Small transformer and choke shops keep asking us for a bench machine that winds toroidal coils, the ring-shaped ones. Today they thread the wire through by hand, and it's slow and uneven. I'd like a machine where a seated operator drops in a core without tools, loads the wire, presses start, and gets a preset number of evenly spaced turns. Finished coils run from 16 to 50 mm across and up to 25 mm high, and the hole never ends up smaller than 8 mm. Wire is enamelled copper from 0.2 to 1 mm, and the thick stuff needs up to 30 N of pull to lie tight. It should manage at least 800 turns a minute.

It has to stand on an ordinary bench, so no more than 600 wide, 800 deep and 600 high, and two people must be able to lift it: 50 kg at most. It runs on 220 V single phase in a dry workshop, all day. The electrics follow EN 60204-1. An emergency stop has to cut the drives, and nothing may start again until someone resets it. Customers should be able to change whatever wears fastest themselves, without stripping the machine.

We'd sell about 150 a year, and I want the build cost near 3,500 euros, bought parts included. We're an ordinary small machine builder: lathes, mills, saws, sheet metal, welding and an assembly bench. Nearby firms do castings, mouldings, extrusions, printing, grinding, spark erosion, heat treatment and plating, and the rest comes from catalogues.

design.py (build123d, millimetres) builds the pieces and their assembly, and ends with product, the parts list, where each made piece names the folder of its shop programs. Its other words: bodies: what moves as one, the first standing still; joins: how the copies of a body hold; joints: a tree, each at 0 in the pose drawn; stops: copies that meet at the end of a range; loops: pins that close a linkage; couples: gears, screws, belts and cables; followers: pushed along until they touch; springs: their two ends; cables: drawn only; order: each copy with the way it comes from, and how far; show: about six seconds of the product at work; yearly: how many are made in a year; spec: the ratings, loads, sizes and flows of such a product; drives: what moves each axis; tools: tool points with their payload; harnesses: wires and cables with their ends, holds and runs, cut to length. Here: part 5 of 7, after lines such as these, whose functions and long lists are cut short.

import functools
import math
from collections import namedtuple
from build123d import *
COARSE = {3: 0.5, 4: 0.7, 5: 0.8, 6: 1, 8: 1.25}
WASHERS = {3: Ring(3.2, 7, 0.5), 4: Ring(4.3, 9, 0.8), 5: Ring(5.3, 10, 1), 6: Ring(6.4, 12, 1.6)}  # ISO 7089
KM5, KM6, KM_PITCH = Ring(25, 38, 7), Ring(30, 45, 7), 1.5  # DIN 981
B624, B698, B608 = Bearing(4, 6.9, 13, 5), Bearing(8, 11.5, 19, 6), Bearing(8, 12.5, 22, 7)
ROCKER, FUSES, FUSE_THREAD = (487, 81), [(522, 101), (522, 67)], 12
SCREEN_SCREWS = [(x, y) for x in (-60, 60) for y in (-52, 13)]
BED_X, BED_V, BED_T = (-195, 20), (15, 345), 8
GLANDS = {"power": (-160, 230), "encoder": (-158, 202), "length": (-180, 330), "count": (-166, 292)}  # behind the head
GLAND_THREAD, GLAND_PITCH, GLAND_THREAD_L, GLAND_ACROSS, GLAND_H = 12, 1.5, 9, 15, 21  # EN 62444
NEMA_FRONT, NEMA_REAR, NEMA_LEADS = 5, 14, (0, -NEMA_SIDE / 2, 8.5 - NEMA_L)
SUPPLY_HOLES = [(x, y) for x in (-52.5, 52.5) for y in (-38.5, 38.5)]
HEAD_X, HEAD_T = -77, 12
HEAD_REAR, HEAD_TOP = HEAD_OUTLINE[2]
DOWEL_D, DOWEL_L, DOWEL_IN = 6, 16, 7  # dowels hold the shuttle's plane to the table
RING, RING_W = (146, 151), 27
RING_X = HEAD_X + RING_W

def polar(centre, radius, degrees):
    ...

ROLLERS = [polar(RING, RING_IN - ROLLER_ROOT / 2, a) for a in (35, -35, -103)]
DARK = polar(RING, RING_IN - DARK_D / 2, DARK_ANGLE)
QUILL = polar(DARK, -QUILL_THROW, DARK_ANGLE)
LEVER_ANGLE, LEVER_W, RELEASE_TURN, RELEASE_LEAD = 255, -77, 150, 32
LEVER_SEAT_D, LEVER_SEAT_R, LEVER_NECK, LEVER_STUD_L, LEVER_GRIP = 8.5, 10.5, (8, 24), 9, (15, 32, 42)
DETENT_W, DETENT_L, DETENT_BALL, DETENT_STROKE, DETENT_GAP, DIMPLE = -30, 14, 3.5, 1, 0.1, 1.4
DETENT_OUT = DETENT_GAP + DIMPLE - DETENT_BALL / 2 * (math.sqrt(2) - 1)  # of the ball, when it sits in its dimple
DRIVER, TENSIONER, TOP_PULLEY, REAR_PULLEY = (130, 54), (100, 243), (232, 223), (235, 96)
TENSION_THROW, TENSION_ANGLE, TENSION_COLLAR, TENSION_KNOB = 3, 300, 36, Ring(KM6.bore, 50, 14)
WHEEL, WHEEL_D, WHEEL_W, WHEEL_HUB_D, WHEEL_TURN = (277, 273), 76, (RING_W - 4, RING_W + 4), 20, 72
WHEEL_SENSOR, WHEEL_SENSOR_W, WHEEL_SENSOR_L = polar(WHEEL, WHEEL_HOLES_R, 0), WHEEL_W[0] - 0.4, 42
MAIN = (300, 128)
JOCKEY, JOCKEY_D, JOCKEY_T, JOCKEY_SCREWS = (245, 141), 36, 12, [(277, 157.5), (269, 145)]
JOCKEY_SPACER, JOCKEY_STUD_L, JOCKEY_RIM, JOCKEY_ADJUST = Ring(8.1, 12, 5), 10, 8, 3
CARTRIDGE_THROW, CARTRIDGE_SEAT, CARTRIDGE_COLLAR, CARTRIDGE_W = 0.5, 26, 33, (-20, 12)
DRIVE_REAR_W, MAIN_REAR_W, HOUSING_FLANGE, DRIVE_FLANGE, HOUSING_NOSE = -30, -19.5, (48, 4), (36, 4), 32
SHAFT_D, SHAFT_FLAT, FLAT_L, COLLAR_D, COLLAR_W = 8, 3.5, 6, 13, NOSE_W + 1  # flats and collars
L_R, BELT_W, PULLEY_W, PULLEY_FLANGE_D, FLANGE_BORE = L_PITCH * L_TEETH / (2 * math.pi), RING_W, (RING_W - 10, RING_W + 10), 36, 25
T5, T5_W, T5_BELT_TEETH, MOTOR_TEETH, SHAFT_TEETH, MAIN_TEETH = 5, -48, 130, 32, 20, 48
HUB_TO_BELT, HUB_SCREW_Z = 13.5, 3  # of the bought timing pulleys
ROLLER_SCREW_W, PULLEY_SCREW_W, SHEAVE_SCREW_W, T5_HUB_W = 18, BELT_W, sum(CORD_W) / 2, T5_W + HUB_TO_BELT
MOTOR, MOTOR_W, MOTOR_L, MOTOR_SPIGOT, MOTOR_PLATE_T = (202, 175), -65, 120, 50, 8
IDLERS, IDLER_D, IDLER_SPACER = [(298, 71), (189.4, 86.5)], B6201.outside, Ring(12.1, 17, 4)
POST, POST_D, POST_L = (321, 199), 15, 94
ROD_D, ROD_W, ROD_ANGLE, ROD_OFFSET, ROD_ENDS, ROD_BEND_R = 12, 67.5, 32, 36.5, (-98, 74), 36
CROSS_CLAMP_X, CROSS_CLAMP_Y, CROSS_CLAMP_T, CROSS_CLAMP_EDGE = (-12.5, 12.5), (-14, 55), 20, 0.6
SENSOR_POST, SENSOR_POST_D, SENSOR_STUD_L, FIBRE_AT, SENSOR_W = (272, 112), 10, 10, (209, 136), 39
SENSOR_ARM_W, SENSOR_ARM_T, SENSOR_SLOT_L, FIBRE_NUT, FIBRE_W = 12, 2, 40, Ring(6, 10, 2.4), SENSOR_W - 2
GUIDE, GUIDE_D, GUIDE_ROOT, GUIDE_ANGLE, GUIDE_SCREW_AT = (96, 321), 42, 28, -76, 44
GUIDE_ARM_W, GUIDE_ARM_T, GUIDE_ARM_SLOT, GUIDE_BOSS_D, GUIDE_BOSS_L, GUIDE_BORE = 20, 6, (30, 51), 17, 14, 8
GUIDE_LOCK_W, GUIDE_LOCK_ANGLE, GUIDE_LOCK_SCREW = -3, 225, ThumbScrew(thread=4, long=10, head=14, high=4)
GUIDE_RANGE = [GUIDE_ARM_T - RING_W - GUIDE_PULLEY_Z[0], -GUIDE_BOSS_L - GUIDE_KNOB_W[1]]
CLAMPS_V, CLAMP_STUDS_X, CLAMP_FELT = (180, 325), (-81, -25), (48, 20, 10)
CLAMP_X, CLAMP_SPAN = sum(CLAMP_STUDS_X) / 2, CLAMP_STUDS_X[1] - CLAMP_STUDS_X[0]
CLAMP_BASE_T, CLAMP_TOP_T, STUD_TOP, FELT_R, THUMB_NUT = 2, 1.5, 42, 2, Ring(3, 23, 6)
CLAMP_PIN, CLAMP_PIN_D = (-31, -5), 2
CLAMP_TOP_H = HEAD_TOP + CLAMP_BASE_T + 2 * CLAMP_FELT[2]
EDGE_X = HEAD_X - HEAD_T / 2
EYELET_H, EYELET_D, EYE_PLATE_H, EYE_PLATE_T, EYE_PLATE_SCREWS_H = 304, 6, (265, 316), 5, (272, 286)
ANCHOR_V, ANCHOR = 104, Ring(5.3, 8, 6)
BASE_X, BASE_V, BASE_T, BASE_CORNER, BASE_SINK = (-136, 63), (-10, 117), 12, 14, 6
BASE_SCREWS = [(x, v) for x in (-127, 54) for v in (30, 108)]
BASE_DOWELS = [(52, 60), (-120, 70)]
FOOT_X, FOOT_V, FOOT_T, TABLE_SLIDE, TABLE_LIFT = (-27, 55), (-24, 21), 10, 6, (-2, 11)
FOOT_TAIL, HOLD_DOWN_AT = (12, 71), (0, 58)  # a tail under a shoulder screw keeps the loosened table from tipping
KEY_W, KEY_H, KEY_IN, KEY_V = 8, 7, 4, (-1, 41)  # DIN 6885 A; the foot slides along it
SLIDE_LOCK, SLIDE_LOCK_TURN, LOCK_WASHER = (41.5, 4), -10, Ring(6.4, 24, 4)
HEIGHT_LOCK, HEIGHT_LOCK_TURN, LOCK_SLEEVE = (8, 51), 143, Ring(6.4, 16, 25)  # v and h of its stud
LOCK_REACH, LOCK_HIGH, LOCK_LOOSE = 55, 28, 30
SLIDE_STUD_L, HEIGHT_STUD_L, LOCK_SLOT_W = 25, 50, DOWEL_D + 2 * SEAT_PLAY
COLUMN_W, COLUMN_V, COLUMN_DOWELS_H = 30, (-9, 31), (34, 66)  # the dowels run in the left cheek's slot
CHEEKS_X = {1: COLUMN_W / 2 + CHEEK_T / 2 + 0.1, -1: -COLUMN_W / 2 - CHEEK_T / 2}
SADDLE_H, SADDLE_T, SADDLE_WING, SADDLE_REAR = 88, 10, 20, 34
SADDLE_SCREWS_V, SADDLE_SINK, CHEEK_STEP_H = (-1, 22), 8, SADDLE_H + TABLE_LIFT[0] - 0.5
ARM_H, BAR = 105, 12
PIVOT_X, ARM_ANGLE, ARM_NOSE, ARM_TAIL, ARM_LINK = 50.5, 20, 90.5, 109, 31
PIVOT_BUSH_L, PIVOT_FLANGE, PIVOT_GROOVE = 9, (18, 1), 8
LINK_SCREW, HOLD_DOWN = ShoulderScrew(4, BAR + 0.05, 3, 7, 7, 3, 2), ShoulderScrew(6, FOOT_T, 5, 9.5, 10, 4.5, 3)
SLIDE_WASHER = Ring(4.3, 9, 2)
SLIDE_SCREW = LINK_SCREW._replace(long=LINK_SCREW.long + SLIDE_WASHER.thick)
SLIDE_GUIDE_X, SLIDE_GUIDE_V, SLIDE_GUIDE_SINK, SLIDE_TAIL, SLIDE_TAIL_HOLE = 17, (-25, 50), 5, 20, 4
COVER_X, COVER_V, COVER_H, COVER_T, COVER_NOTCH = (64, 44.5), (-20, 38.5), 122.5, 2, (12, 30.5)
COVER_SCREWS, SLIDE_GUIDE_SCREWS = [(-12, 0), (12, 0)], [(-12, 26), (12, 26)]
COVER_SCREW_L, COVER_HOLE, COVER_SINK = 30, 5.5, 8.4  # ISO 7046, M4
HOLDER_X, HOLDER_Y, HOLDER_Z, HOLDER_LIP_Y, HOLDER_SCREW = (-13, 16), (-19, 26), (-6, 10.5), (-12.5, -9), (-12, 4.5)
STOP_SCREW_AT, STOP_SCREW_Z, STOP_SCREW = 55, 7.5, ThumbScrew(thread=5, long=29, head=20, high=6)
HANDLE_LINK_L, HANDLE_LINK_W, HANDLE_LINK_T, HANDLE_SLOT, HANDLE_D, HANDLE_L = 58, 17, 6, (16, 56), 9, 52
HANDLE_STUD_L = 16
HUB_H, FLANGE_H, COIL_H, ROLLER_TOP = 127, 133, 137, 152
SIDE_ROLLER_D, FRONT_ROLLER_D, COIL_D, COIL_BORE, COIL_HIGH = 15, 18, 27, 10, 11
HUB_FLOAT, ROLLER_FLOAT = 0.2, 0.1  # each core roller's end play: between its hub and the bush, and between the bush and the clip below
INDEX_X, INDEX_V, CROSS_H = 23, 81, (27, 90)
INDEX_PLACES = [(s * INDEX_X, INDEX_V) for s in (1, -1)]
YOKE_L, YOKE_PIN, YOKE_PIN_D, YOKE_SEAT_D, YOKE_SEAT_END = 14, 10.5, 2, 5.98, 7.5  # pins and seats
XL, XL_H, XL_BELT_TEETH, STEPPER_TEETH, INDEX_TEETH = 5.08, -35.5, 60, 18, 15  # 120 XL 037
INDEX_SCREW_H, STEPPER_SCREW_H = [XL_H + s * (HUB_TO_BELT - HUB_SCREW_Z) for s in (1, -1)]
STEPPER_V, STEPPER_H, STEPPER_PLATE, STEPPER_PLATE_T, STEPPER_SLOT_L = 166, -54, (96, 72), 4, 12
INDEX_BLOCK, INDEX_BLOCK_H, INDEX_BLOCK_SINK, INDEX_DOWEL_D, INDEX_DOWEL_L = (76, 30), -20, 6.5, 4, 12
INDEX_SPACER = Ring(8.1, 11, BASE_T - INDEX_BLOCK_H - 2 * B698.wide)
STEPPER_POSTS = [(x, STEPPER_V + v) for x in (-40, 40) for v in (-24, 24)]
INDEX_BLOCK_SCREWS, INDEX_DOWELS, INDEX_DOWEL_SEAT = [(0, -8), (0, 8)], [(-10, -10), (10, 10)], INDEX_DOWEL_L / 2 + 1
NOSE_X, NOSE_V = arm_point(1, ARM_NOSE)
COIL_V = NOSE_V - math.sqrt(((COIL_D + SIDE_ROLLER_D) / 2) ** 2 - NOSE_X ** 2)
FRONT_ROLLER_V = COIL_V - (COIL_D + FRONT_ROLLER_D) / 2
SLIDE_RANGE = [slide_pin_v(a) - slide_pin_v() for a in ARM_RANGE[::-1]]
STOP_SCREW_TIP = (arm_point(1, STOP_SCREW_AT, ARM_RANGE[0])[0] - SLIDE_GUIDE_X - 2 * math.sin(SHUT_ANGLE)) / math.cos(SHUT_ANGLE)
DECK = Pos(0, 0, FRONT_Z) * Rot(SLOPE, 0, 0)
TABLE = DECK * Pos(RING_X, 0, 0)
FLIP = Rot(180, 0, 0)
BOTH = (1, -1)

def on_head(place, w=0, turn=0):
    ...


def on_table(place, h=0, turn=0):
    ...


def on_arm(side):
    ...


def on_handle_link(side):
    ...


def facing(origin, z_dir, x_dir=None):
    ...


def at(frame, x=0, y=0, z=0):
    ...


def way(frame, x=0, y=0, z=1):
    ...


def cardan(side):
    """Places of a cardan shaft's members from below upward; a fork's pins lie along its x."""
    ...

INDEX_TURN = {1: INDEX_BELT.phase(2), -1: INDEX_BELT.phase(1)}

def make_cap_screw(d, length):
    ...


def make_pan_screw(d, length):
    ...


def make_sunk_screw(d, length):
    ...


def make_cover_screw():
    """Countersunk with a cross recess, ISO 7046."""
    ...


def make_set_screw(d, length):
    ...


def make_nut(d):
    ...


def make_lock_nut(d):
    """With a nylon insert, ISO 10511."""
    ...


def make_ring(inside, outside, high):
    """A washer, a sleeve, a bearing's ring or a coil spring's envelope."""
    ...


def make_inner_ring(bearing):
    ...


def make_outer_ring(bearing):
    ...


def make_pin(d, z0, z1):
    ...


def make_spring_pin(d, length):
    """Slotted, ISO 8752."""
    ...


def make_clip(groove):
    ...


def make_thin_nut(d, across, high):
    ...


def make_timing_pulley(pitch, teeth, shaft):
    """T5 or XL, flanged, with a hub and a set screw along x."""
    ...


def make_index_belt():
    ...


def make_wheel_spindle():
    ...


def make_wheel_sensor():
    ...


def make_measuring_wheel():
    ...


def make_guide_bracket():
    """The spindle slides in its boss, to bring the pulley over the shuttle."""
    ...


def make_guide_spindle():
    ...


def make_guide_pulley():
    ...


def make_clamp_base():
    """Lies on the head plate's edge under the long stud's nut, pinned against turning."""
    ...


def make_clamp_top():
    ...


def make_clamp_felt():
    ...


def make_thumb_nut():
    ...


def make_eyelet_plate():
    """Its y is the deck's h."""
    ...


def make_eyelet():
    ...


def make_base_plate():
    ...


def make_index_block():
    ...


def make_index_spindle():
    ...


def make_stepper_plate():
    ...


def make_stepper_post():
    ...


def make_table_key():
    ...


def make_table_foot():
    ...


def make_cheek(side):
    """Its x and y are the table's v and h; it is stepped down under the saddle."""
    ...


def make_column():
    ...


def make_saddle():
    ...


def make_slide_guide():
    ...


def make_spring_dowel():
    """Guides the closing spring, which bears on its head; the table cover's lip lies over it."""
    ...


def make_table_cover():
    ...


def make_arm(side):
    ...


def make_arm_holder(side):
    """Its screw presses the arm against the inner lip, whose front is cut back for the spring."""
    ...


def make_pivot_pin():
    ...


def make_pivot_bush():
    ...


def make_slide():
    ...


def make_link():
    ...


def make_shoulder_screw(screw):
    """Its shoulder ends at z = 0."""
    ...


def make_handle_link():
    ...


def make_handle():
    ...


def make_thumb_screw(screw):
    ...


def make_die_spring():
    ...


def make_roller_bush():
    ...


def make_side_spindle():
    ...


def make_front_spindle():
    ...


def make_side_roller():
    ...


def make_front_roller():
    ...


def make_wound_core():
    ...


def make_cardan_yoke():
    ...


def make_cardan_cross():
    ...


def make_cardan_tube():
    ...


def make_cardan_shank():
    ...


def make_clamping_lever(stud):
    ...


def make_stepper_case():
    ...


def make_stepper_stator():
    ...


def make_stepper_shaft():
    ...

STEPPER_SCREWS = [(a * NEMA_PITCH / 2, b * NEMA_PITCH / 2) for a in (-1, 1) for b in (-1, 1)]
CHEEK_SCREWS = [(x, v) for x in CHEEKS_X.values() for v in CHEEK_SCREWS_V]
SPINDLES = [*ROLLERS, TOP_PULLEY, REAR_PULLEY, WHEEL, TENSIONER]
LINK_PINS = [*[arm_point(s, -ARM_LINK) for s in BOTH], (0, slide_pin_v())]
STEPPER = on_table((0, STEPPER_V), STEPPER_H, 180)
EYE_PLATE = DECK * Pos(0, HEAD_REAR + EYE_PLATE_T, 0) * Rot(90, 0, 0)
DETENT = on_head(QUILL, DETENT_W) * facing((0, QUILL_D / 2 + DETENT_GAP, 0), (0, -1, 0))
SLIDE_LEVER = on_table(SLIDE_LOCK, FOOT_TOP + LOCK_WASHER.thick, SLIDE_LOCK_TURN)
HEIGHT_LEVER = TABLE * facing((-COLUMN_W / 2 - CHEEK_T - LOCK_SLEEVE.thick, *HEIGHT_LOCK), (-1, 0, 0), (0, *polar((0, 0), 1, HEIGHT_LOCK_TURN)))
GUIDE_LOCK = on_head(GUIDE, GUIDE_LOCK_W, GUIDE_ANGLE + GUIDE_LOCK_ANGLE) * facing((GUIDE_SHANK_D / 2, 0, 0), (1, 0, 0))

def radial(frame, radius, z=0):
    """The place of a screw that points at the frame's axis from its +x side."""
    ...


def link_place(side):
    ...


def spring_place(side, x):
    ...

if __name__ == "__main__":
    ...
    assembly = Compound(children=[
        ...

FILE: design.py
        on_head(WHEEL_SENSOR, WHEEL_SENSOR_W) * make_wheel_sensor(),  # Length sensor-1
        on_head(WHEEL_SENSOR) * make_thin_nut(5, 7, 2.5),  # Length sensor nut-1

        on_head(WHEEL, 0, WHEEL_TURN) * make_wheel_spindle(),  # Wheel spindle-1
        on_head(WHEEL, 0, WHEEL_TURN) * make_measuring_wheel(),  # Measuring wheel-1
        radial(on_head(WHEEL, ROLLER_SCREW_W, WHEEL_TURN), SHAFT_FLAT + 6) * make_set_screw(4, 6),  # Wheel set screw-1
        on_head(GUIDE, 0, GUIDE_ANGLE) * make_guide_bracket(),  # Guide bracket-1
        on_head(polar(GUIDE, GUIDE_SCREW_AT, GUIDE_ANGLE), GUIDE_ARM_T) * make_ring(*WASHERS[6]),  # Guide washer-1
        on_head(polar(GUIDE, GUIDE_SCREW_AT, GUIDE_ANGLE), GUIDE_ARM_T + WASHERS[6].thick) * make_cap_screw(6, 16),  # Guide screw-1
        on_head(GUIDE) * make_guide_spindle(),  # Guide spindle-1
        GUIDE_LOCK * make_thumb_screw(GUIDE_LOCK_SCREW),  # Guide thumb screw-1
        on_head(GUIDE, RING_W) * make_guide_pulley(),  # Guide pulley-1
        *[on_head(GUIDE, RING_W + w) * make_outer_ring(B624) for w in (0, -B624.wide)],  # Guide bearing outer
        *[on_head(GUIDE, RING_W + w) * make_inner_ring(B624) for w in (0, -B624.wide)],  # Guide bearing inner
        on_head(GUIDE, RING_W + B624.wide + 0.03) * make_clip(3.2),  # Guide clip-1
        *[DECK * Pos(CLAMP_X, v, HEAD_TOP) * make_clamp_base() for v in CLAMPS_V],  # Felt base
        *[DECK * Pos(CLAMP_X, v, HEAD_TOP + CLAMP_BASE_T + k * CLAMP_FELT[2]) * make_clamp_felt() for k in (0, 1) for v in CLAMPS_V],  # Wire felt
        *[DECK * Pos(CLAMP_X, v, CLAMP_TOP_H) * make_clamp_top() for v in CLAMPS_V],  # Felt top plate
        *[DECK * Pos(CLAMP_STUDS_X[0], v, HEAD_TOP + STUD_TOP) * make_pin(3, -50, 0) for v in CLAMPS_V],  # Long stud
        *[DECK * Pos(CLAMP_STUDS_X[1], v, HEAD_TOP) * make_pin(3, 0, 40) for v in CLAMPS_V],  # Short stud
        *[DECK * Pos(CLAMP_X, v, HEAD_TOP + CLAMP_BASE_T) * Pos(*CLAMP_PIN) * make_spring_pin(CLAMP_PIN_D, 10) for v in CLAMPS_V],  # Felt base pin
        *[DECK * Pos(x, v, HEAD_TOP + CLAMP_BASE_T) * make_nut(3) for x in CLAMP_STUDS_X for v in CLAMPS_V],  # Stud nut
        *[DECK * Pos(x, v, CLAMP_TOP_H + CLAMP_TOP_T) * make_thumb_nut() for x in CLAMP_STUDS_X for v in CLAMPS_V],  # Thumb nut
        EYE_PLATE * make_eyelet_plate(),  # Eyelet plate-1
        EYE_PLATE * Pos(RING_X, EYELET_H) * make_eyelet(),  # Eyelet-1
        *[EYE_PLATE * Pos(EDGE_X, h) * FLIP * make_cap_screw(4, 12) for h in EYE_PLATE_SCREWS_H],  # Eyelet plate screw
        DECK * Pos(EDGE_X, ANCHOR_V, HEAD_TOP) * make_ring(*ANCHOR),  # Wire anchor-1
        DECK * Pos(EDGE_X, ANCHOR_V, HEAD_TOP + ANCHOR.thick) * make_cap_screw(5, 12),  # Wire anchor screw-1

        TABLE * make_base_plate(),  # Base plate-1
        *[on_table(q, BASE_T - BASE_SINK) * make_cap_screw(6, 16) for q in BASE_SCREWS],  # Base screw
        *[on_table(q, DOWEL_IN - DOWEL_L) * make_pin(DOWEL_D, 0, DOWEL_L) for q in BASE_DOWELS],  # Base dowel
        on_table((0, INDEX_V)) * make_index_block(),  # Index block-1
        *[on_table((x, INDEX_V + v), INDEX_BLOCK_H + INDEX_BLOCK_SINK) * FLIP * make_cap_screw(5, 20) for x, v in INDEX_BLOCK_SCREWS],  # Index block screw
        *[on_table((x, INDEX_V + v), -INDEX_DOWEL_L / 2) * make_pin(INDEX_DOWEL_D, 0, INDEX_DOWEL_L) for x, v in INDEX_DOWELS],  # Index dowel
        *[on_table(q, h) * make_outer_ring(B698) for q in INDEX_PLACES for h in (BASE_T - B698.wide, INDEX_BLOCK_H)],  # Index bearing outer
        *[on_table(q, h) * make_inner_ring(B698) for q in INDEX_PLACES for h in (BASE_T - B698.wide, INDEX_BLOCK_H)],  # Index bearing inner
        *[on_table(q, 0, INDEX_TURN[s]) * make_index_spindle() for s, q in zip(BOTH, INDEX_PLACES)],  # Index spindle
        *[on_table(q, INDEX_BLOCK_H, 90) * FLIP * make_clip(6) for q in INDEX_PLACES],  # Index clip
        *[on_table(q, INDEX_BLOCK_H + B698.wide) * make_ring(*INDEX_SPACER) for q in INDEX_PLACES],  # Index spacer
        *[on_table(q, XL_H + HUB_TO_BELT, INDEX_TURN[s]) * FLIP * make_timing_pulley(XL, INDEX_TEETH, 8) for s, q in zip(BOTH, INDEX_PLACES)],  # Index pulley
        *[radial(on_table(q, INDEX_SCREW_H, INDEX_TURN[s]), SHAFT_FLAT + 6) * make_set_screw(4, 6) for s, q in zip(BOTH, INDEX_PLACES)],  # Index pulley screw
        on_table((0, 0), XL_H) * make_index_belt(),  # Index belt-1
        *[on_table(q, STEPPER_H + STEPPER_PLATE_T) * make_stepper_post() for q in STEPPER_POSTS],  # Stepper post
        STEPPER * make_stepper_plate(),  # Stepper plate-1
        *[on_table(q, STEPPER_H) * FLIP * make_ring(*WASHERS[5]) for q in STEPPER_POSTS],  # Stepper plate washer
        *[on_table(q, STEPPER_H - WASHERS[5].thick) * FLIP * make_cap_screw(5, 12) for q in STEPPER_POSTS],  # Stepper plate screw
        STEPPER * make_stepper_case(),  # Stepper motor case-1
        STEPPER * make_stepper_stator(),  # Stepper motor stator-1
        STEPPER * make_stepper_shaft(),  # Stepper motor shaft-1
        *[STEPPER * Pos(*q, -NEMA_FRONT) * FLIP * make_cap_screw(4, 10) for q in STEPPER_SCREWS],  # Stepper motor screw
        on_table((0, STEPPER_V), XL_H - HUB_TO_BELT, -90) * make_timing_pulley(XL, STEPPER_TEETH, 8),  # Stepper pulley-1
        radial(on_table((0, STEPPER_V), STEPPER_SCREW_H, -90), SHAFT_FLAT + 6) * make_set_screw(4, 6),  # Stepper pulley screw-1

        on_table((0, 0), BASE_T - KEY_IN) * make_table_key(),  # Table key-1
        on_table((0, 0), BASE_T) * make_table_foot(),  # Table foot-1
        on_table(HOLD_DOWN_AT, BASE_T) * make_shoulder_screw(HOLD_DOWN),  # Tail screw-1
        SLIDE_LEVER * FLIP * make_ring(*LOCK_WASHER),  # Lever washer-1
        SLIDE_LEVER * make_clamping_lever(SLIDE_STUD_L),  # Clamping lever-1
        HEIGHT_LEVER * FLIP * make_ring(*LOCK_SLEEVE),  # Lever sleeve-1
        HEIGHT_LEVER * make_clamping_lever(HEIGHT_STUD_L),  # Long clamping lever-1
        *[lever * Pos(0, 0, LOCK_HIGH) * make_pan_screw(4, 6) for lever in (SLIDE_LEVER, HEIGHT_LEVER)],  # Lever screw
        on_table((CHEEKS_X[1], 0)) * Location(Plane.YZ) * make_cheek(1),  # Cheek-1
        on_table((CHEEKS_X[-1], 0)) * Location(Plane.YZ) * make_cheek(-1),  # Slotted cheek-1
        *[on_table(q, BASE_T) * FLIP * make_sunk_screw(4, 20) for q in CHEEK_SCREWS],  # Cheek screw
        TABLE * make_column(),  # Column-1
        *[TABLE * facing((-COLUMN_W / 2 - DOWEL_IN, HEIGHT_LOCK[0], h), (1, 0, 0)) * make_pin(DOWEL_D, 0, DOWEL_L) for h in COLUMN_DOWELS_H],  # Column dowel
        on_table((0, 0), SADDLE_H) * make_saddle(),  # Saddle-1
        *[on_table((0, v), ARM_H - SADDLE_SINK) * make_cap_screw(6, 20) for v in SADDLE_SCREWS_V],  # Saddle screw
        *[on_table((s * PIVOT_X, 0), SADDLE_H + SADDLE_T) * make_pivot_bush() for s in BOTH],  # Pivot bush
        on_table((0, 0), ARM_H) * make_slide_guide(),  # Slide guide-1
        *[on_table(q, COVER_H - SLIDE_GUIDE_SINK) * make_cap_screw(4, 20) for q in SLIDE_GUIDE_SCREWS],  # Slide guide screw
        on_table((0, 0), COVER_H) * make_table_cover(),  # Table cover-1
        *[on_table(q, COVER_H + COVER_T) * make_cover_screw() for q in COVER_SCREWS],  # Cover screw
        *[spring_place(s, SLIDE_GUIDE_X) * make_spring_dowel() for s in BOTH],  # Spring dowel
        *[spring_place(s, SLIDE_GUIDE_X) * make_die_spring() for s in BOTH],  # Closing spring
        on_arm(1) * make_arm(1),  # Right arm-1
        on_arm(-1) * make_arm(-1),  # Left arm-1
        on_arm(1) * make_arm_holder(1),  # Right holder-1
        on_arm(-1) * make_arm_holder(-1),  # Left holder-1
        *[on_arm(s) * facing((s * (BAR / 2 + 20), *HOLDER_SCREW), (s, 0, 0)) * make_cap_screw(8, 20) for s in BOTH],  # Holder screw
        *[on_arm(s) * make_pivot_pin() for s in BOTH],  # Pivot pin
        *[on_table((s * PIVOT_X, 0), SADDLE_H - 0.05, 90) * FLIP * make_clip(PIVOT_GROOVE) for s in BOTH],  # Pivot clip

        on_arm(1) * facing((-STOP_SCREW_TIP, STOP_SCREW_AT, STOP_SCREW_Z), (1, 0, 0)) * make_thumb_screw(STOP_SCREW),  # Stop screw-1
        on_arm(1) * facing((-BAR / 2, STOP_SCREW_AT, STOP_SCREW_Z), (-1, 0, 0), (0, 1, 0)) * make_thin_nut(5, 8, 2.5),  # Stop screw nut-1
        on_table((0, 0), ARM_H) * make_slide(),  # Slide-1
        *[link_place(s) * make_link() for s in BOTH],  # Link
        *[on_table(q, ARM_H) * make_shoulder_screw(LINK_SCREW) for q in LINK_PINS[:2]],  # Link screw
        on_table(LINK_PINS[2], ARM_H + BAR) * make_ring(*SLIDE_WASHER),  # Slide washer-1
        on_table(LINK_PINS[2], ARM_H) * make_shoulder_screw(SLIDE_SCREW),  # Slide screw-1
        *[on_table(q, ARM_H) * FLIP * make_ring(*WASHERS[3]) for q in LINK_PINS],  # Link washer
        *[on_table(q, ARM_H - WASHERS[3].thick) * FLIP * make_lock_nut(3) for q in LINK_PINS],  # Link nut
        *[on_handle_link(s) * make_handle_link() for s in BOTH],  # Handle link
        *[on_arm(s) * Pos(0, -ARM_TAIL, -HANDLE_LINK_T) * FLIP * make_ring(*WASHERS[6]) for s in BOTH],  # Handle link washer
        *[on_arm(s) * Pos(0, -ARM_TAIL, -HANDLE_LINK_T - WASHERS[6].thick) * FLIP * make_cap_screw(6, 16) for s in BOTH],  # Handle link screw
        *[on_handle_link(s) * Pos(0, 0, HANDLE_LINK_T) * make_pin(6, -HANDLE_STUD_L, 0) for s in BOTH],  # Handle stud
        *[on_handle_link(s) * make_handle() for s in BOTH],  # Handle
        *[on_table(q, ARM_H) * make_roller_bush() for q in ((NOSE_X, NOSE_V), (-NOSE_X, NOSE_V), (0, FRONT_ROLLER_V))],  # Roller bush
        *[cardan(s)[5] * FLIP * Pos(0, 0, HUB_H - CROSS_H[1]) * make_side_spindle() for s in BOTH],  # Side spindle
        *[on_table((s * NOSE_X, NOSE_V), ARM_H - ROLLER_FLOAT, -90) * FLIP * make_clip(5) for s in BOTH],  # Side clip
        on_table((NOSE_X, NOSE_V), FLANGE_H) * make_side_roller(),  # Side roller-1
        on_table((-NOSE_X, NOSE_V), FLANGE_H) * make_side_roller(),  # Pale side roller-1
        on_table((0, FRONT_ROLLER_V), HUB_H) * make_front_spindle(),  # Front spindle-1
        on_table((0, FRONT_ROLLER_V), FLANGE_H) * make_front_roller(),  # Front roller-1
        on_table((0, FRONT_ROLLER_V), ARM_H - ROLLER_FLOAT, -90) * FLIP * make_clip(5),  # Front clip-1
        on_table((0, COIL_V), COIL_H + COIL_HIGH / 2) * make_wound_core(),  # Wound core-1
        *[cardan(s)[k] * make_cardan_yoke() for s in BOTH for k in (0, 5)],  # Cardan yoke
        *[cardan(s)[k] * make_cardan_cross() for s in BOTH for k in (1, 4)],  # Cardan cross
        *[cardan(s)[2] * make_cardan_tube() for s in BOTH],  # Cardan tube
        *[cardan(s)[3] * make_cardan_shank() for s in BOTH],  # Cardan shank
        *[radial(cardan(s)[k], 5, -YOKE_PIN) * make_spring_pin(YOKE_PIN_D, 10) for s in BOTH for k in (0, 5)],  # Yoke pin
    ])


# ---------------------------------------------------------------- pieces
def thread(male, d, start, end, pitch=None):
    ends = [list(p) if isinstance(p, tuple) else [0, 0, p] for p in (start, end)]
    return {"male": male, "d": d, "pitch": pitch or COARSE[d], "from": ends[0], "to": ends[1]}


def made(material, finish, *names):
    return {n: {"folder": n.lower().replace(" ", "_"), "material": material, "finish": finish} for n in names}


def standard(size, *names, **more):
    return {n: {"bought": size, **more} for n in names}


def unit(name, material, **parts):
    """The pieces of one bought unit: Piece_name=(finish, grams)."""
    return {n.replace("_", " "): {"bought": name, "material": material, "finish": finish, "grams": grams} for n, (finish, grams) in parts.items()}


GREY, BLACK = "#b4b6b4 paint", "black plastic"
PIECES = {
    **made("steel DC01", GREY, "Shell", "Right side", "Left side", "Back", "Rear cover", "Floor"),
    **made("steel DC01", "black paint", "Belt guard", "Nose guard", "Pulley guard"),
    **made("galvanised steel DX51D", "zinc steel", "Mounting plate", "Floor cover"),
    **made("steel DC01", "copper", "Pulley flange"),
    **made("mild steel S235", "zinc steel", "Bed plate", "Stepper plate"),
    **made("mild steel S235", "chrome", "Guide bracket", "Right arm", "Left arm", "Right holder", "Left holder", "Slide", "Link", "Handle link",
           "Cross clamp", "Table foot", "Cheek", "Slotted cheek", "Column"),
    **made("aluminium 6061-T6", "black anodised", "Motor plate", "Backing arm", "Jockey roller"),
    **made("stainless steel 304", "stainless steel", "Switch plate", "Table cover", "Backing plate", "Backing stem", "Pad plate", "Pad rod",
           "Sensor bracket", "Felt base", "Felt top plate"),
    **made("stainless steel 303", "stainless steel", "Clevis", "Pad post", "Sensor post", "Guide spindle", "Guide thumb screw", "Thumb nut",
           "Handle", "Stop screw", "Guide pulley", "Roller hub", "Release washer"),
    **made("aluminium 6061-T6", "aluminium", "Head plate", "Head block", "Jockey bracket", "Belt pulley", "Roller sheave", "Main sheave", "Handwheel",
           "Measuring wheel", "Eyelet plate", "Base plate", "Index block", "Saddle", "Slide guide"),
    **made("free-cutting steel 11SMnPb30", "blackened steel", "Cartridge", "Tension eccentric", "Tension knob", "Drive housing", "Pulley housing", "Pillar", "Spring dowel",
           "Handwheel housing", "Idler stud", "Idler spacer", "Jockey stud", "Release lever", "Jockey spacer", "Drive spacer", "Handwheel spacer", "Index spacer"),
    **made("free-cutting steel 11SMnPb30", "zinc steel", "Tray stud"),
    **made("steel C45", "steel", "Roller spindle", "Pulley spindle", "Wheel spindle", "Drive shaft", "Handwheel shaft", "Index spindle",
           "Side spindle", "Front spindle", "Pivot pin"),
    **made("steel C45", "#6c6e70 phosphated", "Release barrel"),
    **made("steel C45", "blackened steel", "Quill"),
    **made("alloy steel 42CrMo4", "polished steel", "Shuttle", "Shuttle tongue"),
    **made("acetal (POM)", "white plastic", "Shuttle roller"),
    **made("acetal (POM)", BLACK, "Release roller"),
    **made("bronze CuSn12", "black oxide", "Roller bush"),
    **made("rubber PU", "#c8963c plastic", "Side roller"),
    **made("rubber PU", "#cdb57c plastic", "Front roller"),
    **made("felt", "#b09468 felt", "Wire felt"),
    **made("felt", "#c9c4c6 felt", "Pad felt"),

    **standard("ISO7045 M3x5", "Power supply screw"),
    **standard("ISO7045 M3x12", "Clevis screw"),
    **standard("ISO7045 M3x16", "Amplifier screw"),
    **standard("ISO7045 M4x6", "Rail screw", "Duct screw", "Lever screw"),
    **standard("ISO7045 M4x8", "Rear screw", "Floor screw", "Switch plate screw", "Touch panel screw", "Mounting plate screw", "Stepper drive screw",
               "Guard screw", "Floor cover screw", "Bed earth screw", "Tray stud screw"),
    **standard("ISO7045 M4x12", "Earth stud"),
    **standard("TAPPING 5.5x13", "Fan screw", finish="blackened steel"),
    **standard("ISO7045 M5x12", "Foot screw"),
    **standard("ISO7380 M4x16", "Barrel screw", finish="stainless steel"),
    **standard("ISO10642 M3x8", "Pad screw"),
    **standard("ISO10642 M4x12", "Release screw", finish="stainless steel"),
    **standard("ISO10642 M4x20", "Backing arm screw", "Cheek screw"),
    **standard("ISO10642 M5x20", "Pillar screw"),
    **standard("ISO4762 M4x6", "Stem screw"),
    **standard("ISO4762 M4x8", "Servo drive screw"),
    **standard("ISO4762 M4x10", "Stepper motor screw"),
    **standard("ISO4762 M4x12", "Eyelet plate screw"),
    **standard("ISO4762 M4x20", "Slide guide screw"),
    **standard("ISO4762 M5x10", "Sensor bracket screw", finish="stainless steel"),
    **standard("ISO4762 M5x12", "Stepper plate screw", "Wire anchor screw", finish="blackened steel"),
    **standard("ISO4762 M5x16", "Motor plate screw", "Servo motor screw", "Cross clamp screw", finish="stainless steel"),
    **standard("ISO4762 M5x20", "Index block screw"),
    **standard("ISO4762 M6x16", "Base screw", "Handle link screw", "Guide screw", finish="stainless steel"),
    **standard("ISO4762 M6x20", "Idler screw", "Saddle screw", finish="stainless steel"),
    **standard("ISO4762 M6x25", "Jockey screw", finish="blackened steel"),
    **standard("ISO4762 M8x20", "Holder screw", finish="stainless steel"),
    **standard("ISO4762 M8x25", "Pad post screw"),
    **standard("ISO4762 M8x30", "Head bolt", finish="blackened steel"),
    **standard("ISO4762 M8x35", "Block bolt", finish="blackened steel"),
    **standard("ISO4026 M3x8", "Sheave set screw", "Pulley set screw"),
    **standard("ISO4026 M4x4", "Motor pulley screw"),
    **standard("ISO4026 M4x6", "Shaft pulley screw", "Wheel set screw", "Index pulley screw", "Stepper pulley screw"),
    **standard("ISO4026 M4x10", "Roller set screw"),
    **standard("ROD M3x50", "Long stud"),
    **standard("ROD M6x16", "Handle stud"),
    **standard("STUD M3x40", "Short stud"),  # the hardened kind, for stainless sheet
    **standard("ISO4032 M3", "Stud nut"),
    **standard("ISO4032 M4", "Earth nut", "Earth lug nut"),
    **standard("ISO10511 M3", "Link nut"),
    **standard("ISO4035 M5", "Stop screw nut"),
    **standard("ISO7089 M3", "Link washer"),
    **standard("ISO7089 M5", "Stepper plate washer"),
    **standard("ISO7089 M6", "Jockey washer", "Guide washer", "Idler washer", "Handle link washer"),
    **standard("ISO2338 4x12", "Index dowel"),
    **standard("ISO2338 6x16", "Head dowel", "Block dowel", "Base dowel", "Column dowel"),
    **standard("CLINCH M4", "Rear nut", "Floor nut", "Floor cover nut", "Switch plate nut", "Mounting plate nut", "Tab nut"),
    **standard("CLINCH M5", "Foot nut"),
    **standard("STANDOFF M4x22", "Floor standoff"),
    **standard("DIN6799 3.2", "Guide clip"),
    **standard("DIN6799 5", "Front clip", "Side clip"),
    **standard("DIN6799 6", "Spindle clip", "Index clip"),
    **standard("DIN6799 8", "Shaft clip", "Pivot clip"),
    **{f"{name} bearing {ring}": {"bought": f"BEARING {number}"} for ring in ("inner", "outer")
       for name, number in (("Front", 6000), ("Spindle", 698), ("Index", 698), ("Shaft", 6900), ("Release", 608), ("Jockey", 608), ("Guide", 624),
                            ("Idler", 6201))},

    **unit("lock nut KM5, M25 x 1.5", "steel", Cartridge_nut=("steel", 28)),
    **unit("lock nut KM6, M30 x 1.5", "steel", Housing_nut=("steel", 40)),
    **unit("countersunk screw with cross recess ISO 7046, M4 x 30", "stainless steel", Cover_screw=("stainless steel", 2.7)),
    **unit("thick washer 6.4 x 24 x 4", "steel", Lever_washer=("zinc steel", 13)),
    **unit("spacer sleeve 6.4 x 16 x 25", "steel", Lever_sleeve=("zinc steel", 33)),
    **unit("parallel key DIN 6885 A, 8 x 7 x 50", "steel", Table_key=("steel", 21)),
    **unit("toothed lock washer DIN 6797, M4", "spring steel", Earth_washer=("zinc steel", 0.14)),
    **unit("slotted spring pin ISO 8752 2 x 10, heavy duty, 2.82 kN", "spring steel", Yoke_pin=("oiled spring steel", 0.146),
           Felt_base_pin=("oiled spring steel", 0.146)),
    **unit("slotted spring pin ISO 8752 3 x 24, heavy duty, 6.32 kN", "spring steel", Handwheel_pin=("oiled spring steel", 0.8)),
    **unit("spacer sleeve 5.3 x 8 x 6", "steel", Wire_anchor=("blackened steel", 1.3)),
    **unit("shoulder screw 4 x 12, M3, 12.9", "alloy steel 12.9", Link_screw=("blackened steel", 2.3)),
    **unit("shoulder screw 4 x 14, M3, A2", "stainless steel", Slide_screw=("stainless steel", 2.5)),
    **unit("thick washer 4.3 x 9 x 2", "stainless steel", Slide_washer=("stainless steel", 0.8)),
    **unit("shoulder screw 6 x 10, M5, 12.9", "alloy steel 12.9", Tail_screw=("blackened steel", 6)),
    **unit("hexagon standoff M5 x 40, male and female", "steel", Stepper_post=("zinc steel", 16)),
    **unit("flanged composite bush 10 x 12 x 9, flange 18", "mild steel strip with sintered bronze and PTFE lining", Pivot_bush=("tin-plated steel", 3.39)),
    **unit("die spring ISO 10243 heavy duty, hole 10, rod 5, 51 long, 16.8 N/mm", "spring steel", Closing_spring=("#a3202a paint", 11)),
    **unit("ball plunger M6 x 14, slot, steel, 7 to 14 N", "steel", Detent=("blackened steel", 2.36), Detent_ball=("hardened steel", 0.175)),
    **unit("adjustable clamping lever M6 x 25, lever 55 mm, zinc", "zinc", Clamping_lever=("black paint", 56)),
    **unit("adjustable clamping lever M6 x 50, lever 55 mm, zinc", "zinc", Long_clamping_lever=("black paint", 61)),
    **unit("ceramic wire eyelet 6 x 3", "alumina", Eyelet=("white ceramic", 0.5)),
    **unit("telescopic cardan shaft 11 mm, bores 6", "steel", Cardan_yoke=("steel", 6), Cardan_cross=("blackened steel", 2),
           Cardan_tube=("steel", 22), Cardan_shank=("steel", 17)),
    **unit("timing belt 322 L 075, endless, 86 teeth", "rubber", Shuttle_belt=("black rubber", 52)),
    **unit("timing belt T5 double-sided, 10 wide, endless, 650 long, 130 teeth", "rubber", Motor_belt=("black rubber", 19)),
    **unit("timing belt XL, 9.5 wide, endless, 304.8 long, 60 teeth", "rubber", Index_belt=("black rubber", 7)),
    **unit("round drive belt 4 mm, endless, 440 long", "rubber PU", Long_round_belt=("black rubber", 7)),
    **unit("round drive belt 4 mm, endless, 210 long", "rubber PU", Short_round_belt=("black rubber", 3)),
    **unit("timing pulley T5, 20 teeth, 10 mm belt, bore 8", "aluminium 6061", Shaft_pulley=("aluminium", 34)),
    **unit("timing pulley T5, 48 teeth, 10 mm belt, bore 8", "aluminium 6061", Handwheel_pulley=("aluminium", 180)),
    **unit("timing pulley T5, 32 teeth, 10 mm belt, bore 14, keyway", "aluminium 6061", Motor_pulley=("aluminium", 80)),
    **unit("timing pulley XL, 15 teeth, 9.5 mm belt, bore 8", "aluminium 6061", Index_pulley=("aluminium", 20)),
    **unit("timing pulley XL, 18 teeth, 9.5 mm belt, bore 8", "aluminium 6061", Stepper_pulley=("aluminium", 28)),
    **unit("AC servo motor 60 flange, 230 V, 0.4 kW, 3000 rpm, 1.27 N m, 120 long", "aluminium and steel",
           Servo_motor_case=("black paint", 1500), Servo_motor_shaft=("steel", 62)),
    **unit("angled latching plug for a 60 flange servo, power, 4 poles", "pa66", Power_plug=(BLACK, 9)),
    **unit("angled latching plug for a 60 flange servo, encoder, 6 poles", "pa66", Encoder_plug=(BLACK, 9)),
    **unit("NEMA stepper motor 23, 56 x 56, D shaft 8, 1.2 N m", "aluminium and steel", Stepper_motor_case=("aluminium", 106),
           Stepper_motor_stator=("black paint", 585), Stepper_motor_shaft=("steel", 9.4)),
    **unit("rubber foot 30 x 15, screw hole M5, 21 kg", "rubber", Rubber_foot=("black rubber", 9.9)),
    **unit("rubber foot 30 x 15, screw hole M5, 21 kg", "steel", Foot_washer=("zinc steel", 0.8)),
    **unit("cable gland M12 x 1.5, long thread, cable 4 to 7 mm, nylon, IP68", "pa6", Motor_gland=(BLACK, 3.5)),
    **unit("cable gland M12 x 1.5, long thread, cable 2 to 5 mm, nylon, IP68", "pa6", Cable_gland=(BLACK, 4)),
    **unit("self-adhesive label 27 x 17, blank", "pet", Label=("white plastic", 0.1)),
    **unit("cable tie mount 19 x 19, self-adhesive", "pa66", Tie_mount=(BLACK, 0.8)),
    **unit("industrial push button 22 mm, momentary, flush", "pa66", Button_body=(BLACK, 10), Button_bezel=("aluminium", 5),
           Red_button=("#c8202c plastic", 2), Green_button=("#00965e plastic", 2), Blue_button=("#0a72c8 plastic", 2), Yellow_button=("#e8a422 plastic", 2)),
    **unit("joystick switch 22 mm, four ways, spring return", "pa66", Jog_switch=(BLACK, 14), Jog_pivot=(BLACK, 1), Jog_stick=("chrome", 2),
           Jog_knob=(BLACK, 4)),
    **unit("emergency stop button 22 mm, 40 mm head, twist release", "pa6", Emergency_stop_body=("aluminium", 18), Emergency_stop_head=("#e63238 plastic", 14)),
    **unit("contact block with fixing collar for 22 mm controls, 2 NO, 10 A", "pa66", Contact_block=("grey plastic", 30)),
    **unit("contact block with fixing collar for 22 mm controls, 2 NC, positive opening, 10 A", "pa66", Break_contact_block=("red plastic", 30)),
    **unit("contact block with fixing collar for a 22 mm joystick, 4 NO, 10 A", "pa66", Jog_contacts=("grey plastic", 45)),
    **unit("contact block with fixing collar for a 22 mm emergency stop, 2 NC, positive opening, 10 A", "pa66", Stop_contacts=("red plastic", 30)),
    **unit("touch panel 7 inch, 204 x 150, 24 V 6 W", "pc-abs v0", Touch_panel=("#2e3238 plastic", 450), Touch_panel_foil=(BLACK, 10),
           Touch_panel_screen=("#5c74a8 plastic", 50)),
    **unit("base of a 92 mm air filter", "abs", Filter_base=(BLACK, 14)),
    **unit("air filter mat 101 x 101 x 5, open-cell foam, 45 ppi", "foam", Filter_mat=("dark grey foam", 1)),
    **unit("snap-on grille of a 92 mm air filter", "abs", Fan_grille=(BLACK, 21)),
    **unit("axial fan 92 x 92 x 25, 24 V, 87 m3/h", "pbt", Fan_frame=(BLACK, 50), Fan_rotor=("dark grey plastic", 34)),
    **unit("lit rocker switch with a high rocker, 31 x 25, cut-out 28.5 x 22, 2-pole, 16 A, 230 V", "pa66", Mains_switch=(BLACK, 11), Mains_rocker=("#f0381e plastic", 4)),
    **unit("panel fuse holder 5 x 20, 250 V, with 5 A fuse", "bakelite", Fuse_holder=(BLACK, 7)),
    **unit("panel nut M12 x 1", "pa66", Fuse_holder_nut=(BLACK, 0.4)),
    **unit("IEC appliance inlet C14, 10 A, snap-in, 2 mm panel", "pa6", Mains_inlet=(BLACK, 11)),
    **unit("servo drive 0.4 kW, 230 V, 2.8 A, 40 x 168 x 170", "aluminium", Servo_drive_sink=("aluminium", 400), Servo_drive=("dark grey plastic", 600)),
    **unit("enclosed power supply 24 V 108 W, 4.5 A, 129 x 97 x 30", "aluminium", Power_supply=("aluminium", 340)),
    **unit("stepper drive 24 V, 4.2 A, 120 x 76 x 34", "aluminium", Stepper_drive=("black paint", 280)),
    **unit("top-hat rail 35 x 7.5, 330 long", "steel", Mounting_rail=("zinc steel", 115)),
    **unit("slotted wiring duct 25 x 40, 300 long", "pvc", Duct=("grey plastic", 50)),
    **unit("lid for wiring duct, 25 wide, 300 long", "pvc", Duct_lid=("grey plastic", 17)),
    **unit("PLC CPU, 14 in, 10 out, 110 wide, 24 V", "pc v0", PLC=("light grey plastic", 415)),
    **unit("fibre-optic amplifier 24 V 1 W, with lead", "pc v0", Fibre_amplifier=(BLACK, 25)),
    **unit("contactor 3-pole 9 A, coil 24 V DC with suppressor, NC mirror contact", "PA6-GF30 V0", Contactor=("light grey plastic", 130)),
    **unit("safety relay 24 V, two channels, monitored reset, 3 NO, 22.5 wide", "PA6-GF30 V0", Safety_relay=("yellow plastic", 193)),
    **unit("mains EMC filter, single phase, 250 V 6 A, for a 35 mm rail", "PA6-GF30 V0", Mains_filter=("grey plastic", 180)),
    **unit("rail terminal with jumper socket, 4 mm2 32 A", "PA6-GF30 V0", Terminal=("light grey plastic", 9)),
    **unit("earth terminal, bonds to its rail, 4 mm2", "PA6-GF30 V0", Earth_terminal=("#9ab830 plastic", 13)),
    **unit("rail fuse terminal 5 x 20, with 4 A fuse", "PA6-GF30 V0", Drive_fuse=(BLACK, 13)),
    **unit("rail fuse terminal 5 x 20, with 2 A fuse", "PA6-GF30 V0", Control_fuse=(BLACK, 13)),
    **unit("plug-in jumper bar for rail terminals, 4 poles, 24 A", "copper", Jumper_bar=("red plastic", 2)),
    **unit("end stop for a 35 mm rail, 9.5 wide", "pa66", End_stop=("grey plastic", 9)),
    **unit("fibre-optic sensor head M6 x 0.75, diffuse", "brass", Fibre_head=("nickel", 4)),
    **unit("panel nut M6 x 0.75", "brass", Fibre_nut=("nickel", 1)),
    **unit("inductive sensor M5, flush, 1.5 mm, PNP 24 V, with lead", "brass", Length_sensor=("nickel", 4)),
    **unit("panel nut M5 x 0.5", "brass", Length_sensor_nut=("nickel", 0.4)),
    **unit("toroidal core 25 x 12 x 9, wound with 1 mm wire", "copper", Wound_core=("copper", 18)),
}
LEVER_THREAD = [(*polar((0, 0), r, LEVER_ANGLE), LEVER_W) for r in (LEVER_SEAT_R, 0)]
THREADS = {
    "Head plate": [thread(False, 5, (*SENSOR_POST, 0), (*SENSOR_POST, -HEAD_T)), thread(False, 5, (*WHEEL_SENSOR, 0), (*WHEEL_SENSOR, -HEAD_T), 0.5),
                   *[thread(False, 3, *[(v, HEAD_TOP - deep, CLAMP_STUDS_X[0] - HEAD_X) for deep in (0, 8)]) for v in CLAMPS_V]],
    **{n: [thread(True, KM5.bore, -HEAD_T, CARTRIDGE_W[0], KM_PITCH)] for n in ("Cartridge", "Pulley housing")},
    "Drive housing": [thread(True, KM6.bore, -HEAD_T, DRIVE_REAR_W, KM_PITCH)],
    "Handwheel housing": [thread(True, KM6.bore, -HEAD_T, MAIN_REAR_W, KM_PITCH)],
    "Jockey bracket": [thread(False, 6, 0, JOCKEY_T)],
    "Jockey stud": [thread(True, 6, -1.7, -JOCKEY_STUD_L)],
    "Thumb nut": [thread(False, THUMB_NUT.bore, 0, THUMB_NUT.thick)],
    "Handle link": [thread(False, 6, 0, HANDLE_LINK_T)],
    "Handle": [thread(False, 6, 0, HANDLE_LINK_T - HANDLE_STUD_L)],
    "Sensor post": [thread(True, 5, -1.6, -SENSOR_STUD_L)],
    "Tension eccentric": [thread(True, TENSION_KNOB.bore, -HEAD_T, CARTRIDGE_W[0], KM_PITCH)],
    "Quill": [thread(False, 6, *LEVER_THREAD)],
    "Release lever": [thread(True, 6, -2, -LEVER_STUD_L)],
    "Guide bracket": [thread(False, GUIDE_LOCK_SCREW.thread, *[(*polar((0, 0), d / 2, GUIDE_LOCK_ANGLE), GUIDE_LOCK_W) for d in (GUIDE_BOSS_D, GUIDE_BORE)])],
    "Right arm": [thread(False, 5, *[(s * BAR / 2, STOP_SCREW_AT, STOP_SCREW_Z) for s in BOTH])],
    **{n: [thread(True, s.thread, 0, s.long - 2 * COARSE[s.thread])] for n, s in (("Stop screw", STOP_SCREW), ("Guide thumb screw", GUIDE_LOCK_SCREW))},
    **{n: [thread(False, nut.bore, 0, nut.thick, KM_PITCH)] for n, nut in (("Tension knob", TENSION_KNOB), ("Cartridge nut", KM5), ("Housing nut", KM6))},
    **{n: [thread(True, s.thread, -2 * COARSE[s.thread], -s.thread_l)] for n, s in (("Link screw", LINK_SCREW), ("Slide screw", SLIDE_SCREW), ("Tail screw", HOLD_DOWN))},
    "Cover screw": [thread(True, 4, -3, -COVER_SCREW_L)],
    "Stepper post": [thread(True, 5, 40, 47), thread(False, 5, 0, 10)],
    "Detent": [thread(True, 6, -DETENT_L, 0)],
    **{n: [thread(True, 6, 0, -stud), thread(False, 4, LOCK_HIGH, LOCK_HIGH - 8)]
       for n, stud in (("Clamping lever", SLIDE_STUD_L), ("Long clamping lever", HEIGHT_STUD_L))},
    "Touch panel": [thread(False, 4, (*q, 0), (*q, 8)) for q in SCREEN_SCREWS],
    "Power supply": [thread(False, 3, (*q, 0), (*q, 4)) for q in SUPPLY_HOLES],
    **{n: [thread(False, 22, 0, -15, 1.5)] for n in ("Break contact block", "Contact block", "Jog contacts", "Stop contacts")},
    **{n: [thread(True, GLAND_THREAD, 0, -GLAND_THREAD_L, GLAND_PITCH)] for n in ("Motor gland", "Cable gland")},
    "Bed plate": [thread(False, GLAND_THREAD, (*q, BED_T), (*q, 0), GLAND_PITCH) for q in GLANDS.values()],
    "Fuse holder": [thread(True, FUSE_THREAD, 0, -12, 1)],
    "Fuse holder nut": [thread(False, FUSE_THREAD, 0, 3, 1)],
    "Fibre head": [thread(True, 6, -5, 12, 0.75)],
    "Fibre nut": [thread(False, FIBRE_NUT.bore, 0, FIBRE_NUT.thick, 0.75)],
    "Length sensor": [thread(True, 5, 0, 4 - WHEEL_SENSOR_L, 0.5)],
    "Length sensor nut": [thread(False, 5, 0, 2.5, 0.5)],
    "Motor pulley": [thread(False, 4, (9.3, 0, HUB_SCREW_Z), (13, 0, HUB_SCREW_Z))],
    **{n: [thread(False, 4, (4, 0, HUB_SCREW_Z), (10, 0, HUB_SCREW_Z))] for n in ("Shaft pulley", "Handwheel pulley", "Index pulley", "Stepper pulley")},
    **{n: [thread(True, 22, -1, -16, 1.5)] for n in ("Button body", "Jog switch", "Emergency stop body")},
}
for piece, threads in THREADS.items():
    PIECES[piece]["threads"] = threads
for piece in ("Shuttle belt", "Motor belt", "Index belt", "Long round belt", "Short round belt"):
    PIECES[piece]["flexible"] = True
PIECES["Pale side roller"] = {**PIECES["Side roller"], "finish": PIECES["Front roller"]["finish"]}
PIECES["Wound core"]["prop"] = True
PIECES["Belt pulley"]["set"] = True


# ---------------------------------------------------------------- bodies and joints
# What is set once and then locked stands in its body as set: cartridges, tension eccentric, jockey, idler, stepper plate, release barrel,
# backing stem, both sensors, guide bracket, thumb nuts, arms in their holders, handle links and stop screw
def copies(name, count):
    return [f"{name}-{k}" for k in range(1, count + 1)]


def nth(k, *names):
    return [f"{n}-{k}" for n in names]


def pair(name, k):
    """The k-th two of a piece that comes in twos."""
    return [f"{name}-{2 * k - 1}", f"{name}-{2 * k}"]


def in_cartridge(k):
    return nth(k, "Front bearing inner", "Spindle bearing inner", "Spindle clip")


def in_housing(k):
    return [f"Front bearing inner-{len(SPINDLES) + k}", *nth(k, "Shaft bearing inner", "Shaft clip", "Shaft pulley screw")]


def pulley(k):
    return [*nth(k, "Belt pulley", "Pulley set screw"), *pair("Pulley flange", k)]


SIDE_ROLLERS = {1: "Side roller-1", 2: "Pale side roller-1"}
BODIES, JOINTS, LOOPS = {"frame": ["Shell-1"]}, [], []


def joint(name, kind, on, members, frame, axis=(0, 0, 1), **more):
    """A body and the joint of the same name that moves it, at the frame's origin."""
    BODIES[name] = members
    JOINTS.append({"name": name, "type": kind, "on": on, "moves": name, "at": at(frame), "axis": way(frame, *axis), **more})


joint("shuttle", "hinge", "frame", nth(1, "Shuttle", "Shuttle tongue"), on_head(RING, RING_W))  # it runs on four rollers, and is unhooked and sprung open by hand
joint("servo", "hinge", "frame", nth(1, "Servo motor shaft", "Motor pulley", "Motor pulley screw"), on_head(MOTOR, MOTOR_W))
joint("drive pulley", "hinge", "frame", [*nth(1, "Drive shaft", "Drive spacer", "Shaft pulley"), *in_housing(1), *pulley(1)], on_head(DRIVER))
joint("handwheel", "hinge", "frame", [*nth(1, "Handwheel shaft", "Handwheel spacer", "Handwheel", "Handwheel pin", "Handwheel pulley"),
                                      "Main sheave-1", "Sheave set screw-4", *in_housing(2)], on_head(MAIN))
joint("jockey", "hinge", "frame", ["Jockey roller-1", *copies("Jockey bearing outer", 2)], on_head(JOCKEY, BELT_W))
for k, place in enumerate(IDLERS, 1):
    joint(f"idler {k}", "hinge", "frame", [f"Idler bearing outer-{k}"], on_head(place, T5_W))
IDLE_PULLEYS = [("tension pulley", 7), ("top pulley", 4), ("rear pulley", 5)]  # with the number of its spindle's place
for k, (name, place) in enumerate(IDLE_PULLEYS, 1):
    joint(name, "hinge", "frame", [f"Pulley spindle-{k}", *pulley(k + 1), *in_cartridge(place)], on_head(SPINDLES[place - 1]))
for k, place in enumerate(ROLLERS, 1):
    joint(f"roller {k}", "hinge", "frame", [*nth(k, "Roller spindle", "Shuttle roller", "Roller hub", "Roller set screw", "Roller sheave", "Sheave set screw"),
                                            *in_cartridge(k)], on_head(place))
joint("measuring wheel", "hinge", "frame", [*nth(1, "Wheel spindle", "Measuring wheel", "Wheel set screw"), *in_cartridge(6)], on_head(WHEEL))
# The ranges of the three locks are what frees their slides; each can be screwed right out
joint("guide lock", "screw", "frame", ["Guide thumb screw-1"], GUIDE_LOCK, range=[0, 180], pitch=COARSE[GUIDE_LOCK_SCREW.thread])
joint("guide slide", "slide", "frame", [*nth(1, "Guide spindle", "Guide clip"), *copies("Guide bearing inner", 2)], on_head(GUIDE),
      range=GUIDE_RANGE, after={"guide lock": 180}, holds_by=["Guide thumb screw-1", "Guide spindle-1"])
joint("guide pulley", "hinge", "guide slide", ["Guide pulley-1", *copies("Guide bearing outer", 2)], on_head(GUIDE, RING_W))
joint("detent", "slide", "frame", ["Detent ball-1"], DETENT, (0, 0, -1), range=[0, DETENT_OUT])
joint("release", "screw", "frame", nth(1, "Quill", "Release lever", "Release bearing inner", "Release washer", "Release screw"), on_head(QUILL),
      range=[-RELEASE_TURN, 0], pitch=RELEASE_LEAD, holds_by=["Detent ball-1", "Quill-1"])
joint("release roller", "hinge", "release", nth(1, "Release roller", "Release bearing outer"), on_head(DARK, RING_W))
# The pad also swings about its post, slides with its rod and tilts in its clevis
joint("pad", "slide", "frame", [*nth(1, "Cross clamp", "Pad rod", "Clevis", "Clevis screw", "Pad plate", "Pad screw", "Pad felt"), *copies("Cross clamp screw", 2)],
      on_head(POST, ROD_W), range=[0, POST_L - ROD_W + CROSS_CLAMP_T / 2], comes_out=True, holds_by=["Cross clamp screw-2", "Pad post-1"])

# The washer and the sleeve are loose on their levers' studs but count with them
joint("slide lock", "screw", "frame", nth(1, "Clamping lever", "Lever screw", "Lever washer"), SLIDE_LEVER, range=[0, LOCK_LOOSE], pitch=COARSE[6])
joint("table slide", "slide", "frame", [*nth(1, "Table foot", "Cheek", "Slotted cheek"), *copies("Cheek screw", 4)], on_table((0, 0), BASE_T), (0, 1, 0),
      range=[-TABLE_SLIDE, TABLE_SLIDE], after={"slide lock": LOCK_LOOSE}, holds_by=["Lever washer-1", "Table foot-1"])
joint("table height", "slide", "table slide",
      [*nth(1, "Column", "Saddle", "Slide guide", "Table cover"),
       *[c for n in ("Column dowel", "Saddle screw", "Pivot bush", "Slide guide screw", "Cover screw", "Spring dowel", "Closing spring") for c in copies(n, 2)]],
      on_table((0, 0), SADDLE_H), range=list(TABLE_LIFT), after={"height lock": LOCK_LOOSE}, holds_by=["Lever sleeve-1", "Slotted cheek-1"])
joint("height lock", "screw", "table height", ["Long clamping lever-1", "Lever screw-2", "Lever sleeve-1"], HEIGHT_LEVER, range=[0, LOCK_LOOSE], pitch=COARSE[6])
joint("front slide", "slide", "table height", [*nth(1, "Slide", "Slide screw", "Slide washer"), *nth(3, "Link washer", "Link nut", "Roller bush")],
      on_table((0, 0), ARM_H + BAR / 2), (0, 1, 0), range=SLIDE_RANGE)
joint("front roller", "hinge", "front slide", nth(1, "Front spindle", "Front roller", "Front clip"), on_table((0, FRONT_ROLLER_V), HUB_H))
joint("core", "hinge", "table height", ["Wound core-1"], on_table((0, COIL_V), COIL_H), lifts_off=True)  # no pivot: three rollers grip it
